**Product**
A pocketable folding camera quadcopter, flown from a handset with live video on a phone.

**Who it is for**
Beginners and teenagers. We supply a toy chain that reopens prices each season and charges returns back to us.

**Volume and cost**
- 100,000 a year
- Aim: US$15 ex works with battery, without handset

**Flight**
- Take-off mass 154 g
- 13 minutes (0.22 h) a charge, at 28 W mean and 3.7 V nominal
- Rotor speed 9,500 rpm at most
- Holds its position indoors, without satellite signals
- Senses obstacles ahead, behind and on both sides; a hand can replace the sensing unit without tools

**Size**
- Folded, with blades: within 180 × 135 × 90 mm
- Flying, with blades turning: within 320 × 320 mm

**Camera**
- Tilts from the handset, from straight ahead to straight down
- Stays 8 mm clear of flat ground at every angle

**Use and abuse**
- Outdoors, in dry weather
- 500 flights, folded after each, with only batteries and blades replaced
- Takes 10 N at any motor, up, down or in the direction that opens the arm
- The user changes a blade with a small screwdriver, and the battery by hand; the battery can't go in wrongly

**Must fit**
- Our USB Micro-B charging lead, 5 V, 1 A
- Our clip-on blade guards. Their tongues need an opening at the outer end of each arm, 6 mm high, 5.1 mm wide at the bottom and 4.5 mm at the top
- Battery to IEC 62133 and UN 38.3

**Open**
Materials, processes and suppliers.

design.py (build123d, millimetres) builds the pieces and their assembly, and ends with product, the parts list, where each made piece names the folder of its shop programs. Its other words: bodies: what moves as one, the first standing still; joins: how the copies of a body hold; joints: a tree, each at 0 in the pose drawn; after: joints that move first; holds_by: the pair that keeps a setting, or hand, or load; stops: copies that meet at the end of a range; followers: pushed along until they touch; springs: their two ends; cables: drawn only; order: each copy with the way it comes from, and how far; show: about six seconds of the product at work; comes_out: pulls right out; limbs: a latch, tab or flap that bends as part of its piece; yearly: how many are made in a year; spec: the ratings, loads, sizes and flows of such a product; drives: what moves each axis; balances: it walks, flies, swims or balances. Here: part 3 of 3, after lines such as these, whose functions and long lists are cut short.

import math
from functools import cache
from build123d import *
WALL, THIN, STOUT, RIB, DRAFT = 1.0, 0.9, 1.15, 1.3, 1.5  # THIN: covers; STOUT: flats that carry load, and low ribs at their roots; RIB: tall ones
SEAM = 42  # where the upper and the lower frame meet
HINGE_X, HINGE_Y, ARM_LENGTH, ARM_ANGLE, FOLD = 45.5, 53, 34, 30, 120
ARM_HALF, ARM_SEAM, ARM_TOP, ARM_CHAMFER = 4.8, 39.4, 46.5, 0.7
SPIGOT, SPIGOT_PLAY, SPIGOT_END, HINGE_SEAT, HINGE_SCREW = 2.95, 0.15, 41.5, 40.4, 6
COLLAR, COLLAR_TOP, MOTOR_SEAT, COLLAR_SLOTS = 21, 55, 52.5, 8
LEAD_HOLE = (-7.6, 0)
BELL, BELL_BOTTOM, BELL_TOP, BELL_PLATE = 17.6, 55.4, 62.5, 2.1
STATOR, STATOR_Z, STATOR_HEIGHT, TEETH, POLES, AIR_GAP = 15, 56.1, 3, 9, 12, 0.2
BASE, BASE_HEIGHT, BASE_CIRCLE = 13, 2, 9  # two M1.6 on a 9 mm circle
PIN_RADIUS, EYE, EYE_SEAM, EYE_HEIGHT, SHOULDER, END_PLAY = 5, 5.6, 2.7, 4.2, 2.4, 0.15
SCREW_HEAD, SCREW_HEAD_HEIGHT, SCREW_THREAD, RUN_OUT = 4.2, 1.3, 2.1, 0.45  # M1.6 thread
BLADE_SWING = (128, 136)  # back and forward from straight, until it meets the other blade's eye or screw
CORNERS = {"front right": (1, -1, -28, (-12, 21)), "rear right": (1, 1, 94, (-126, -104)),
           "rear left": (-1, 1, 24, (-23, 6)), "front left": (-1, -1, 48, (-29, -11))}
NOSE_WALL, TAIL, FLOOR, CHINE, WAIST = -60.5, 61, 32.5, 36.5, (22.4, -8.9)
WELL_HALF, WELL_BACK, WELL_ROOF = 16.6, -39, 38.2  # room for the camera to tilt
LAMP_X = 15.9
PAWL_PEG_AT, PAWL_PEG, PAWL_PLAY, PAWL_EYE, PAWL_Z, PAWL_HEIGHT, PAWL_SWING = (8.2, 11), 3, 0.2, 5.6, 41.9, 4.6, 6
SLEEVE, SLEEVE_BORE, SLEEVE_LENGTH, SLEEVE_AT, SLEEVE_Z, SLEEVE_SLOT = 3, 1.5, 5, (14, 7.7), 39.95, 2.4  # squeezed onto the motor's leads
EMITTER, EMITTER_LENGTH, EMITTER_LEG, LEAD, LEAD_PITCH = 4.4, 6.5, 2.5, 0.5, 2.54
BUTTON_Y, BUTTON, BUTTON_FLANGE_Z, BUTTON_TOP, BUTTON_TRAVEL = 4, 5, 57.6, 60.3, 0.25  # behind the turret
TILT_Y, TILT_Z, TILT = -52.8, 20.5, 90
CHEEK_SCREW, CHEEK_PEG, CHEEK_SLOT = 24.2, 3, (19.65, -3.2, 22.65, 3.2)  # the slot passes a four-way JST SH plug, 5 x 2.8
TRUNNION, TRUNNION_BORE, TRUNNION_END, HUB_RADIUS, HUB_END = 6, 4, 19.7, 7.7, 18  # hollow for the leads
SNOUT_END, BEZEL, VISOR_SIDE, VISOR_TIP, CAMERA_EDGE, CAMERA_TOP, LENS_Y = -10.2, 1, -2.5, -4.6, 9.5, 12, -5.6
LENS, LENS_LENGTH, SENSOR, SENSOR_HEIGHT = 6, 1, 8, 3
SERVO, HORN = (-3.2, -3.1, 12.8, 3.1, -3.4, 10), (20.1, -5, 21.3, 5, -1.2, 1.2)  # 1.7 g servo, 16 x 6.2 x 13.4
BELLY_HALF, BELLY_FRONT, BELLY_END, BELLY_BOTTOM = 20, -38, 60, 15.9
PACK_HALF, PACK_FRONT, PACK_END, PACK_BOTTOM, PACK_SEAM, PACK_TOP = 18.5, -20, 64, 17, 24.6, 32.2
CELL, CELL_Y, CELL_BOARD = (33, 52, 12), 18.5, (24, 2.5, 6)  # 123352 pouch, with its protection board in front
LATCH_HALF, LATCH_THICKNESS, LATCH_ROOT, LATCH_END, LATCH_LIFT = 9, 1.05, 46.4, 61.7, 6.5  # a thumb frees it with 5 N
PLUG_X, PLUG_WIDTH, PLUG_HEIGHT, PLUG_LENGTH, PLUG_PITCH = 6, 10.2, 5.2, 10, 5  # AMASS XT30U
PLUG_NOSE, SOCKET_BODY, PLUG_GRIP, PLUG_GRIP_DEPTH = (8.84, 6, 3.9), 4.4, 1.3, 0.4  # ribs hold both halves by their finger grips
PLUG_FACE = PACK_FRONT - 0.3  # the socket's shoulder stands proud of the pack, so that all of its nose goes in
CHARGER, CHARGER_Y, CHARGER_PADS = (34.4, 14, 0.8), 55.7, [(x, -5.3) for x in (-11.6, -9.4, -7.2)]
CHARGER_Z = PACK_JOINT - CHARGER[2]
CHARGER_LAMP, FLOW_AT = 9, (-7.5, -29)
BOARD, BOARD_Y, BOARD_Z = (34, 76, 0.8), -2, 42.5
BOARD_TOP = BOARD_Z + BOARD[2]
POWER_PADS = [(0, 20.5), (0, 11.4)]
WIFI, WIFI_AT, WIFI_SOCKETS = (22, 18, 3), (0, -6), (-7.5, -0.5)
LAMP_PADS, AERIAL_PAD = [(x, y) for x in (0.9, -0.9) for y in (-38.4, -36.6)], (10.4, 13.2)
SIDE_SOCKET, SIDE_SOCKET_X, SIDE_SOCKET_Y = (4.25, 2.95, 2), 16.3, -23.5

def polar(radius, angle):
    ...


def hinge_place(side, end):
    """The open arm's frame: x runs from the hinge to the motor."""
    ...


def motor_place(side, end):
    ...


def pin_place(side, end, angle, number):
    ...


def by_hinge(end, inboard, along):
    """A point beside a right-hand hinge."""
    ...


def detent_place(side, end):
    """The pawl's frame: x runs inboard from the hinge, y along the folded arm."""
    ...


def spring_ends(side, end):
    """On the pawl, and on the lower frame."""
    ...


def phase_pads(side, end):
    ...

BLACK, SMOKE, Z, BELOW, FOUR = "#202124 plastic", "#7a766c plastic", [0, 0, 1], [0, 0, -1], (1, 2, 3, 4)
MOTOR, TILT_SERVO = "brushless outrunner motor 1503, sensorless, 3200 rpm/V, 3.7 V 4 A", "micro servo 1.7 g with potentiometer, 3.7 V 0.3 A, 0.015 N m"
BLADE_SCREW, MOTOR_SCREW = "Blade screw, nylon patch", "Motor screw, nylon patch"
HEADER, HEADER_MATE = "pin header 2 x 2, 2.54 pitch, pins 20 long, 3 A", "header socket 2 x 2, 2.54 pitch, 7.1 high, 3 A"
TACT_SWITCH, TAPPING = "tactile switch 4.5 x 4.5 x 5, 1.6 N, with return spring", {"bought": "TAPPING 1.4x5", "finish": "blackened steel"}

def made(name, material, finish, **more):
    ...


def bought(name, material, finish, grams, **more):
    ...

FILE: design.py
def m16(male, start, end):
    return {"male": male, "d": 1.6, "pitch": 0.35, "from": start, "to": end}


def copies(name, *numbers):
    return [f"{name}-{n}" for n in numbers]


def put(names, way, travel):
    return {"put": names, "from": way, "travel": travel}


def point(place, x=0.0, y=0.0, z=0.0):
    return [round(v, 3) for v in (place * Pos(x, y, z)).position]


def cable(diameter, colour, *through):
    return {"d": diameter, "finish": f"{colour} plastic", "through": [list(stop) for stop in through]}


def motor_lead(name, side, end, phase):
    """28 AWG of extra-fine strand, in thin FEP: from the winding down the collar, along the arm, past the pivot, round a bow of slack, through the sleeve and over the board's end into its pad."""
    place, fold, z = hinge_place(side, end), -side * end, ARM_SEAM + 1.7 - 0.65 * phase
    across_arm, (pad_x, pad_y) = fold * 0.8 * (1 - phase), phase_pads(side, end)[2 - phase]
    in_arm = [((ARM_LENGTH - 6.1, across_arm, STATOR_Z - 1.1), (-1, 0, -0.6)), ((ARM_LENGTH + LEAD_HOLE[0], across_arm, MOTOR_SEAT - 0.5), (0, 0, -1)),
              ((ARM_LENGTH + LEAD_HOLE[0], across_arm, ARM_TOP - 0.5), (0, 0, -1)), ((ARM_LENGTH - 12, across_arm, z + 0.8), (-1, 0, 0)),
              ((10, fold * 1.4, z), (-1, fold * 0.15, 0)), ((1, fold * 3.2, z), (-1, fold * 0.05, 0)), ((-3.2, fold * 3.7, z), (-1, fold * 0.5, 0))]
    (sleeve_x, lane), (aside, up) = by_hinge(end, *SLEEVE_AT), polar(0.36, 90 + 120 * phase)
    in_body = [*(([side * x, y, z], [-side, 0, 0]) for x, y in (by_hinge(end, 4.6, 8.6), by_hinge(end, 8.4, 6.9))),
               *(([side * (sleeve_x + way * SLEEVE_LENGTH / 2), lane + aside, SLEEVE_Z + up], [-side, 0, 0]) for way in (1, -1)), ([side * 22, lane, z], [-side, 0, 0])]
    # the outermost lead at the rear comes over the board's side, past the canopy's boss
    out_x, out_y = (side, 0) if end > 0 and not phase else (0, end)
    rise = [pad_x + 3.8 * out_x, pad_y + 3.8 * out_y, BOARD_Z + 0.4]
    in_body += [([rise[0] + (2 * side if out_x else 0), rise[1] + end * (5 if out_x else 2.6), z], [0, -end, 0]), (rise, Z),
                ([pad_x + 1.9 * out_x, pad_y + 1.9 * out_y, BOARD_TOP + 1.9], [-out_x, -out_y, 0]), ([pad_x, pad_y, BOARD_TOP - 0.2], BELOW)]
    return cable(0.6, ("red", "black", "yellow")[phase], *((f"{name} arm", point(place, *at), point(Rot(*place.orientation), *way)) for at, way in in_arm), *on_frame(*in_body))


def out_of_camera(offset):
    """Through the left trunnion and up the cheek, then back beside the camera's well."""
    y, x = TILT_Y + offset, -(CHEEK_SLOT[0] + CHEEK_SLOT[2]) / 2
    return [("camera", [-HUB_END + 1, y, TILT_Z - 0.4], [-1, 0, 0]), ("frame", [x, y, TILT_Z + 3.6], Z), ("frame", [x, y, FLOOR + WALL], Z),
            ("frame", [x + offset, y + 4.5, FLOOR + 4.5], [0, 1, 0]), ("frame", [x + offset, WELL_BACK, FLOOR + 3.5], [0, 1, 0])]


def on_frame(*stops):
    return [("frame", at, way) for at, way in stops]


bodies, joints, stops, drives, followers, springs, arm_steps, leads, folds = {"frame": []}, [], [], [], [], [], [], [], {}
spread, spin, stow = {}, {}, {}
for n, (name, (side, end, angle, swing)) in enumerate(CORNERS.items(), 1):
    two, fold = (2 * n - 1, 2 * n), -side * end
    arm_copy, pawl_copy = f"Arm {'A' if fold > 0 else 'B'}-{1 + (n > 2)}", f"Detent pawl-{n}"
    motor = [f"Motor stator-{n}", f"Motor winding-{n}", *copies("Motor bearing", *two)]
    bodies[f"{name} arm"] = [arm_copy, f"Foot-{n}", *motor, *copies(MOTOR_SCREW, *two), *copies("Foot screw", *two)]
    bodies[f"{name} rotor"] = [f"Motor bell-{n}", *copies(BLADE_SCREW, *two)]
    hand = copies("Blade A" if fold > 0 else "Blade B", *((1, 2) if n < 3 else (3, 4)))
    # to fold, both blades are laid back along the arm
    heading = 90 - side * (90 - end * ARM_ANGLE)
    turn = (heading + 90 - angle + 90) % 180 - 90
    stowed = {f"{name} rotor": turn}
    joints += [{"name": f"{name} arm", "type": "hinge", "on": "frame", "moves": f"{name} arm", "at": point(hinge_place(side, end), z=SEAM), "axis": [0, 0, fold],
                "range": [0, FOLD], "holds_by": [pawl_copy, arm_copy], "after": stowed},
               {"name": f"{name} pawl", "type": "hinge", "on": "frame", "moves": f"{name} pawl", "at": point(detent_place(side, end), *PAWL_PEG_AT), "axis": [0, 0, -fold], "range": [0, PAWL_SWING]},
               {"name": f"{name} rotor", "type": "hinge", "on": f"{name} arm", "moves": f"{name} rotor", "at": point(motor_place(side, end), z=BELL_TOP), "axis": Z}]
    for k in (0, 1):
        blade = f"{name} blade {k + 1}"
        bodies[blade], ends = [hand[k]], [fold * limit - swing[k] for limit in (BLADE_SWING[0], -BLADE_SWING[1])]
        joints.append({"name": blade, "type": "hinge", "on": f"{name} rotor", "moves": blade, "at": point(pin_place(side, end, angle, k), z=EYE_HEIGHT / 2), "axis": Z,
                       "range": sorted(ends), "holds_by": "load", "after": {f"{name} blade {2 - k}": -swing[1 - k]}})
        stops += [{"joint": blade, "at": at, "between": [hand[k], other]} for at, other in zip(ends, (hand[1 - k], f"{BLADE_SCREW}-{two[1 - k]}"))]
        stowed[blade] = (heading + 180 - angle - turn - 180 * k + 180) % 360 - 180 - swing[k]
        spread[blade] = -swing[k]
    spin[f"{name} rotor"], folds[f"{name} arm"] = -fold * 1440, FOLD
    stow |= {**stowed, f"{name} rotor": turn - fold * 1800}
    stops += [{"joint": f"{name} arm", "at": at, "between": [arm_copy, "Lower frame-1"]} for at in (0, FOLD)]
    bodies[f"{name} pawl"] = [pawl_copy]
    followers.append({"joint": f"{name} pawl", "between": [pawl_copy, arm_copy], "toward": -1})
    springs.append({"copy": f"Detent spring-{n}", "from": ["frame", spring_ends(side, end)[1]], "to": [f"{name} pawl", spring_ends(side, end)[0]]})
    drives.append({"joint": f"{name} rotor", "by": [f"Motor stator-{n}", f"Motor bell-{n}"], "rated": 0.007, "peak": 0.012, "speed": 57000})
    arm_steps.append({"group": f"{name} arm", "steps": [{"put": [arm_copy]}, put([*motor, f"Motor bell-{n}"], Z, 15), put(copies(MOTOR_SCREW, *two), [0, 0, -1], 25),
                                                       put([f"Foot-{n}"], [0, 0, -1], 20), put(copies("Foot screw", *two), [0, 0, -1], 35)]})
    leads += [motor_lead(name, side, end, phase) for phase in range(3)]

CELL_FRONT, CUP_Y, SIDE_PLUG = CELL_Y - CELL[1] / 2 - CELL_BOARD[1], PLUG_FACE + SOCKET_BODY + 1.3, (SIDE_SOCKET_X + SIDE_SOCKET[2], SIDE_SOCKET_Y, BOARD_Z - SIDE_SOCKET[1] / 2)
WIFI_PLUGS = [[WIFI_AT[0] + x, WIFI_AT[1] - WIFI[1] / 2 - SIDE_SOCKET[2], FLOOR + WALL + 0.8 + SIDE_SOCKET[1] / 2] for x in WIFI_SOCKETS]
SENSORS = [*copies("IR emitter", 1, 2), *copies("IR side emitter", 1, 2), "IR receiver-1"]
PINS, CONTACTS = copies("Header pin", *FOUR), copies("Socket contact", *FOUR)
product = {
    "name": "Folding mini FPV camera quadcopter drone",
    "yearly": 100000,
    "pieces": {
        **made("Lower frame", "ABS", BLACK), **made("Upper frame", "ABS", BLACK), **made("Canopy", "ABS", BLACK), **made("Belly", "ABS", BLACK),
        **made("Arm A", "ABS", BLACK), **made("Arm B", "ABS", BLACK), **made("Foot", "ABS", BLACK),
        **made("Detent pawl", "acetal (POM)", BLACK), **made("Detent spring", "spring steel", "steel"),
        **made("Blade A", "PP", SMOKE), **made("Blade B", "PP", SMOKE),
        **made(BLADE_SCREW, "cold-heading steel C10C", "blackened steel", threads=[m16(True, [0, 0, -0.35], [0, 0, -SCREW_THREAD])]),
        **made("Camera back", "ABS", BLACK), **made("Camera front", "ABS", BLACK), **made("Cheek top", "ABS", BLACK), **made("Cheek cap", "ABS", BLACK),
        **made("Turret base", "ABS", BLACK), **made("Turret top", "ABS", BLACK), **made("Power button", "ABS", BLACK),
        **made("Battery tray", "ABS", BLACK), **made("Battery lid", "ABS", BLACK),
        **made("Main board", "FR4", "green"), **made("Turret board", "FR4", "green"), **made("Charging board", "FR4", "green"),
        "Motor stator": bought(MOTOR, "steel", "dark grey paint", 2.7, threads=[m16(False, [0, y, MOTOR_SEAT], [0, y, MOTOR_SEAT + BASE_HEIGHT]) for y in (BASE_CIRCLE / 2, -BASE_CIRCLE / 2)]),
        "Motor winding": bought(MOTOR, "copper", "copper", 1),
        "Motor bearing": bought(MOTOR, "steel", "steel", 0.1),
        "Motor bell": bought(MOTOR, "steel", "chrome", 3.1, threads=[m16(False, [x, 0, BELL_TOP - RUN_OUT], [x, 0, BELL_TOP - BELL_PLATE]) for x in (PIN_RADIUS, -PIN_RADIUS)]),
        MOTOR_SCREW: bought("pan head screw M1.6x3 to ISO 7045, with a nylon locking patch to DIN 267-28", "steel", "blackened steel", 0.11, threads=[m16(True, [0, 0, 0], [0, 0, -3])]),
        **{f"{use} screw": TAPPING for use in ("Foot", "Shell", "Belly", "Camera", "Cheek", "Turret", "Board", "Battery")},
        "Hinge screw": {**TAPPING, "bought": f"TAPPING 1.4x{HINGE_SCREW}"},
        "Canopy screw": {**TAPPING, "finish": "zinc steel"},
        "Camera module": bought("USB camera module 8 x 8 with lens, 720p, 3.3 V 0.2 W, on a four-core lead with a JST SH plug", "plastic", "black plastic", 0.4),
        "Tilt servo": bought(TILT_SERVO, "plastic", "blue plastic", 1.6),
        "Servo horn": bought(TILT_SERVO, "plastic", "white plastic", 0.1),  # ordered with a long neck, on the servo's spline; drawn in one with the shaft
        **dict.fromkeys(("IR emitter", "IR side emitter"), bought("infrared LED 3 mm in sleeve, 940 nm, 10 degrees half angle, 1.3 V 50 mA", "plastic", "#0b0b0d plastic", 0.12)),
        "Turret header": bought(HEADER, "plastic", "black plastic", 0.05), "Header pin": bought(HEADER, "brass", "brass", 0.07),
        "Turret socket": bought(HEADER_MATE, "plastic", "black plastic", 0.18), "Socket contact": bought(HEADER_MATE, "phosphor bronze", "brass", 0.03),
        "IR receiver": bought("infrared receiver 38 kHz, domed, 3 V", "plastic", "#0b0b0d plastic", 0.2),
        "Lead sleeve": bought("silicone sleeve 1.5 x 3, 5 long", "silicone", "black rubber", 0.03),
        "Barometer foam": bought("open-cell foam cap 6 x 6 x 3 with a pocket, adhesive on its rim", "foam", "black rubber", 0.01),
        "Lamp": {"bought": "LED 3", "finish": "clear"},
        "Signal socket": bought("JST SH socket SM04B with plug, 4 ways, 1 A", "plastic", "white plastic", 0.1),
        "Servo socket": bought("JST SH socket SM03B with plug, 3 ways, 1 A", "plastic", "white plastic", 0.1),
        "Power switch": bought(TACT_SWITCH, "plastic", "black plastic", 0.1),
        "Switch stem": bought(TACT_SWITCH, "plastic", "black plastic", 0.02),
        "Video module": bought("Wi-Fi video module 2.4 GHz with aerial, for two USB cameras and optical flow, 3.7 V 1 W", "FR4", "green plastic", 1.8),
        "Battery plug": bought("XT30 plug, 15 A, 30 A peak", "plastic", "yellow plastic", 0.8),
        "Battery socket": bought("XT30 socket, 15 A, 30 A peak", "plastic", "yellow plastic", 0.8),
        "USB socket": bought("USB Micro-B socket, surface-mounted, 5 V 1 A", "steel", "steel", 0.3),
        # A drone cell of 360 Wh/l and 185 Wh/kg: it gives 20 A, and the drone takes 7.5 A mean and 16 A peak
        "Cell": bought("LiPo battery cell 123352, 3.7 V 2.0 Ah 7.4 Wh, 10C, with 20 A protection circuit, NTC thermistor and leads", "aluminium", "aluminium", 40),
    },
    "bodies": {**bodies,
               "camera": ["Camera back-1", "Camera front-1", "Camera module-1", "Tilt servo-1", *copies("Camera screw", 1, 2)],
               "button": ["Power button-1", "Switch stem-1"],
               "battery": ["Battery tray-1", "Battery lid-1", "Cell-1", "Battery socket-1", "Charging board-1", "USB socket-1", *copies("Battery screw", *FOUR)]},
    # "glue" is double-sided tape under the cell and the video module, the foam's own adhesive, and a dab of silicone at cameras and lamps
    "joins": [["Turret base-1", "Canopy-1", "snap"], ["Power button-1", "Switch stem-1", "rests"], ["Barometer foam-1", "Main board-1", "glue"],
              ["Cell-1", "Battery tray-1", "glue"], ["Video module-1", "Lower frame-1", "glue"],
              ["Camera module-1", "Camera front-1", "glue"], ["Camera module-2", "Belly-1", "glue"], *([lamp, "Lower frame-1", "glue"] for lamp in copies("Lamp", 1, 2)),
              *([part, "Turret board-1", "solder"] for part in (*SENSORS, *PINS)), ["USB socket-1", "Charging board-1", "solder"],
              *([part, "Main board-1", "solder"] for part in ("Power switch-1", *CONTACTS, "Signal socket-1", "Servo socket-1"))],
    "joints": [*joints,
               {"name": "camera tilt", "type": "hinge", "on": "frame", "moves": "camera", "at": [0, TILT_Y, TILT_Z], "axis": [-1, 0, 0], "range": [0, TILT]},
               {"name": "power button", "type": "slide", "on": "frame", "moves": "button", "at": [0, BUTTON_Y, BUTTON_FLANGE_Z], "axis": BELOW, "range": [0, BUTTON_TRAVEL],
                "holds_by": ["Switch stem-1", "Power switch-1"]},
               {"name": "battery", "type": "slide", "on": "frame", "moves": "battery", "at": [0, CELL_Y, PACK_SEAM], "axis": [0, 1, 0], "range": [0, PACK_END - PACK_FRONT],
                "comes_out": True, "after": {"battery latch": LATCH_LIFT}, "holds_by": ["Battery tray-1", "Belly-1"]}],
    "limbs": [{"name": "battery latch", "of": "Battery tray-1", "box": [[-LATCH_HALF - 0.4, LATCH_ROOT, PACK_BOTTOM - 3], [LATCH_HALF + 0.4, LATCH_END + 0.4, PACK_BOTTOM + 2]],
               "at": [0, LATCH_ROOT, PACK_BOTTOM + LATCH_THICKNESS / 2], "axis": [1, 0, 0], "range": [0, LATCH_LIFT]}],
    "stops": [*stops, {"joint": "battery", "at": 0, "between": ["Battery tray-1", "Belly-1"]},
              {"joint": "power button", "at": BUTTON_TRAVEL, "between": ["Switch stem-1", "Power switch-1"]}],
    "followers": followers,
    "springs": springs,
    "drives": [*drives, {"joint": "camera tilt", "by": ["Servo horn-1", "Tilt servo-1"], "rated": 0.008, "peak": 0.015, "speed": 60}],
    "balances": True,
    # Rails. CELL: 3.7 V, 7.5 A mean and 16 A peak, through the cell's protection circuit and the XT30 pair to the main board's power switch (two P-channel MOSFETs).
    # VBAT: all that lies behind that switch. The button turns it on, the controller holds it, and a second press lets go: motors, video and servo are then dead.
    # +3V0: the main board's regulator, enabled by VBAT, 0.1 A, for controller, inertial sensor, barometer, radio and turret. Charging: USB, 5 V 1 A, by a switching charger in the battery.
    # Each motor: its own three-phase bridge on the main board (4 A) and three leads; no brake or encoder, it commutates on back EMF, and the controller caps it at 9,500 rpm.
    # Tilt servo: VBAT and one pulse line, by the servo socket. Video module: VBAT and a serial pair, by the signal socket; each camera: 3.3 V and USB from the video module.
    # Turret: +3V0 and a serial pair, by its header. Lamps: VBAT, a resistor each and a low-side switch.
    # The stop command is on the handset, a product of its own, and pulling the battery isolates all.
    "cables": [
        *leads,
        # battery plug to main board, long enough to solder with the board lifted; then cell to battery socket: 20 AWG in thin FEP
        *(cable(1.4, colour, *on_frame(([x, PLUG_FACE - PLUG_LENGTH - 1.4, PACK_SEAM + 1.2], Z), ([x, PLUG_FACE - PLUG_LENGTH - 1.4, FLOOR + 1], Z),
                                       ([x, PLUG_FACE - PLUG_LENGTH + 3.1, FLOOR + 5.5], [0, 1, 0]), ([x + bow, WIFI_AT[1], FLOOR + 5.5], [0, 1, 0]),
                                       ([pad[0] + bow / 2, pad[1] - 9, FLOOR + 5.5], [-bow / 8, 1, 0]), ([*pad, BOARD_Z + 0.4], Z)))
          for colour, x, bow, pad in zip(("red", "black"), (PLUG_X - PLUG_PITCH / 2, PLUG_X + PLUG_PITCH / 2), (-8, 1), POWER_PADS)),
        *(cable(1.4, colour, *(("battery", [x, y, PACK_SEAM + up], way) for x, y, way in ((tab, CELL_FRONT, [0, -1, 0]), (tab + 4.6, CUP_Y, [1, 0, 0]), (cup, CUP_Y, [1, 0, 0]))))
          for colour, tab, cup, up in (("red", -7.5, PLUG_X - PLUG_PITCH / 2, -1.9), ("black", -3.5, PLUG_X + PLUG_PITCH / 2, 1.9))),
        # cell and its thermistor to the charging board: along the cell's edge, which doesn't swell
        *(cable(0.7, colour, *(("battery", at, way) for at, way in (
            ([-CELL_BOARD[0] / 2, CELL_FRONT + 0.5, z - 0.8], [-1, -0.3, 0.2]), ([-CELL[0] / 2 - 0.5, CELL_Y - CELL[1] / 2, z], [0, 1, 0]), ([-CELL[0] / 2 - 0.5, LATCH_ROOT + 0.5, z], [0, 1, 0]),
            ([x - 2.6, CHARGER_Y + y, z], [1, 0, 0]), ([x, CHARGER_Y + y, CHARGER_Z + 0.4], BELOW))))
          for colour, (x, y), z in zip(("red", "black", "white"), CHARGER_PADS, (PACK_SEAM + 2, PACK_SEAM + 2.75, PACK_SEAM + 3.5))),
        # lamps
        *(cable(0.5, colour, *on_frame(([side * (LAMP_X + leg * LEAD_PITCH / 2), NOSE_WALL + WALL + 4.6, SEAM], [-side * 0.8, 1, 0]), ([side * 11.5, NOSE_WALL + 7.8 + leg * 0.6, SEAM - 0.4], [-side, 0.3, 0]),
                                       ([side * (2 + leg * 0.6), pad_y - 9, SEAM + 0.5], [0, 1, 0.4]), ([side * pad_x, pad_y - 2, BOARD_TOP + 2.4 + 0.5 * leg], [0, 1, 0]), ([side * pad_x, pad_y, BOARD_TOP - 0.2], BELOW)))
          for side in (1, -1) for colour, leg, (pad_x, pad_y) in zip(("red", "black"), (-1, 1), LAMP_PADS)),
        # tilt servo
        *(cable(0.45, colour, ("camera", [SERVO[0], TILT_Y + 0.7 + 0.5 * k, TILT_Z], [-1, 0, 0]), *out_of_camera(0.7 + 0.5 * k),
                *on_frame(([-SIDE_PLUG[0] - 4.5 - 0.5 * k, SIDE_PLUG[1] - 5, SIDE_PLUG[2]], [0, 1, 0]), ([-SIDE_PLUG[0], SIDE_PLUG[1] + k, SIDE_PLUG[2]], [1, 0, 0])))
          for k, colour in enumerate(("brown", "red", "orange"), -1)),
        cable(1, "black", ("camera", [-1.5, TILT_Y + LENS_Y, TILT_Z + SNOUT_END + 1.5 * WALL + SENSOR_HEIGHT], Z), ("camera", [-8, TILT_Y - 3, TILT_Z - 0.8], [-1, 0.4, 0.2]), *out_of_camera(-0.8),
              *on_frame(([-13, -29, FLOOR + 3.2], [0.7, 1, 0]), (WIFI_PLUGS[0], [0, 1, 0]))),
        cable(1, "black", *on_frame(([*FLOW_AT, BELLY_BOTTOM + THIN + SENSOR_HEIGHT], Z), ([-5, FLOW_AT[1] - 4, FLOOR], Z), ([-2, FLOW_AT[1] + 1, FLOOR + 4], [0.3, 1, 0]), (WIFI_PLUGS[1], [0, 1, 0]))),
        cable(1, "white", *on_frame(([WIFI[0] / 2 - 2, WIFI_AT[1] - WIFI[1] / 2 + 2, FLOOR + 2.3], [0.3, -1, 0]), ([SIDE_PLUG[0] - 1, SIDE_PLUG[1] + 0.5, FLOOR + 2], [1, -0.1, 0]),
                                    ([SIDE_PLUG[0] + 4, SIDE_PLUG[1], FLOOR + 5.2], Z), (list(SIDE_PLUG), [-1, 0, 0]))),
        # the radio's quarter-wave aerial
        cable(0.5, "grey", *on_frame(([*AERIAL_PAD, BOARD_Z + 0.5], Z), ([AERIAL_PAD[0] - 3, AERIAL_PAD[1] + 3, 50], [-0.5, 0.7, 0.5]), ([0, AERIAL_PAD[1] + 22, 55.1], [0, 1, 0]))),
    ],

    # Leads are no steps, simplified. Cell, sockets and charging board are soldered together on the bench and laid in the tray as one. The belly goes on while the frame is empty,
    # with its two leads fed up through the floor. Cameras, video and servo are plugged from above. Motor and lamp leads are soldered from above, by colour, once the board is screwed down.
    "order": [
        *arm_steps,
        {"group": "camera", "steps": [{"put": ["Camera front-1"]}, put(["Camera module-1"], Z, 15), put(["Tilt servo-1", "Servo horn-1"], Z, 15),
                                      put(["Camera back-1"], Z, 20), put(copies("Camera screw", 1, 2), Z, 20)]},
        {"group": "main board", "steps": [{"put": ["Main board-1"]}, put(["Signal socket-1", "Servo socket-1"], BELOW, 10), put(["Turret socket-1", *CONTACTS], Z, 10),
                                          put(["Barometer foam-1"], Z, 10), put(["Power switch-1", "Switch stem-1"], Z, 10)]},
        {"group": "belly", "steps": [{"put": ["Belly-1"]}, put(["Camera module-2", "Battery plug-1"], Z, 20)]},
        {"group": "turret board", "steps": [{"put": ["Turret board-1"]}, put(["Turret header-1", *PINS], BELOW, 10), put(SENSORS, Z, 10)]},
        {"group": "turret", "steps": [{"put": ["Turret base-1"]}, put(["@turret board"], Z, 25), put(["Turret top-1"], Z, 20), put(copies("Turret screw", 1, 2), BELOW, 15)]},
        {"group": "charging board", "steps": [{"put": ["Charging board-1"]}, put(["USB socket-1"], Z, 10)]},
        {"group": "battery", "steps": [{"put": ["Battery tray-1"]}, put(["Cell-1", "Battery socket-1", "@charging board"], Z, 15),
                                       put(["Battery lid-1"], Z, 15), put(copies("Battery screw", *FOUR), Z, 20)]},
        {"put": ["Lower frame-1"]},
        put(copies("Cheek top", 1, 2), BELOW, 10), put(copies("Cheek screw", 1, 2), Z, 20), put(["@camera"], BELOW, 25),
        put(copies("Cheek cap", 1, 2), BELOW, 15), put(copies("Cheek screw", 3, 4), BELOW, 20),
        put(["@belly"], BELOW, 15), put(copies("Belly screw", *FOUR), BELOW, 20),
        *(put([f"@{name} arm"], Z, 20) for name in CORNERS),
        put(copies("Lead sleeve", *FOUR), Z, 10), put(copies("Detent pawl", *FOUR), Z, 10), put(copies("Detent spring", *FOUR), Z, 10),
        put(["Video module-1", *copies("Lamp", 1, 2)], Z, 15),
        put(["@main board"], Z, 15), put(copies("Board screw", *FOUR), Z, 15),
        put(["Upper frame-1"], Z, 25), put([*copies("Hinge screw", *FOUR), *copies("Shell screw", *FOUR)], BELOW, 30),
        put(["Power button-1"], Z, 15), put(["Canopy-1"], Z, 25), put(copies("Canopy screw", *FOUR), Z, 20), put(["@turret"], Z, 20),
        put([*copies("Blade A", *FOUR), *copies("Blade B", *FOUR)], Z, 15), put(copies(BLADE_SCREW, *range(1, 9)), Z, 15),
        put(["@battery"], [0, 1, 0], PACK_END - PACK_FRONT + 10),
    ],
    "show": [{"light": True, "move": {"power button": BUTTON_TRAVEL}, "seconds": 0.3},
             {"move": {"power button": 0, "camera tilt": TILT, **spread}, "seconds": 1},
             {"move": {**spin, "camera tilt": TILT / 3}, "seconds": 3, "steady": True},
             {"move": {**stow, "camera tilt": 0}, "seconds": 1.2},
             {"move": folds, "seconds": 1.2}],
    "spec": {"grams": 154, "volts": 3.7, "watts": 28, "run_hours": 0.22, "rpm": 9500, "use": "outdoor"},
}
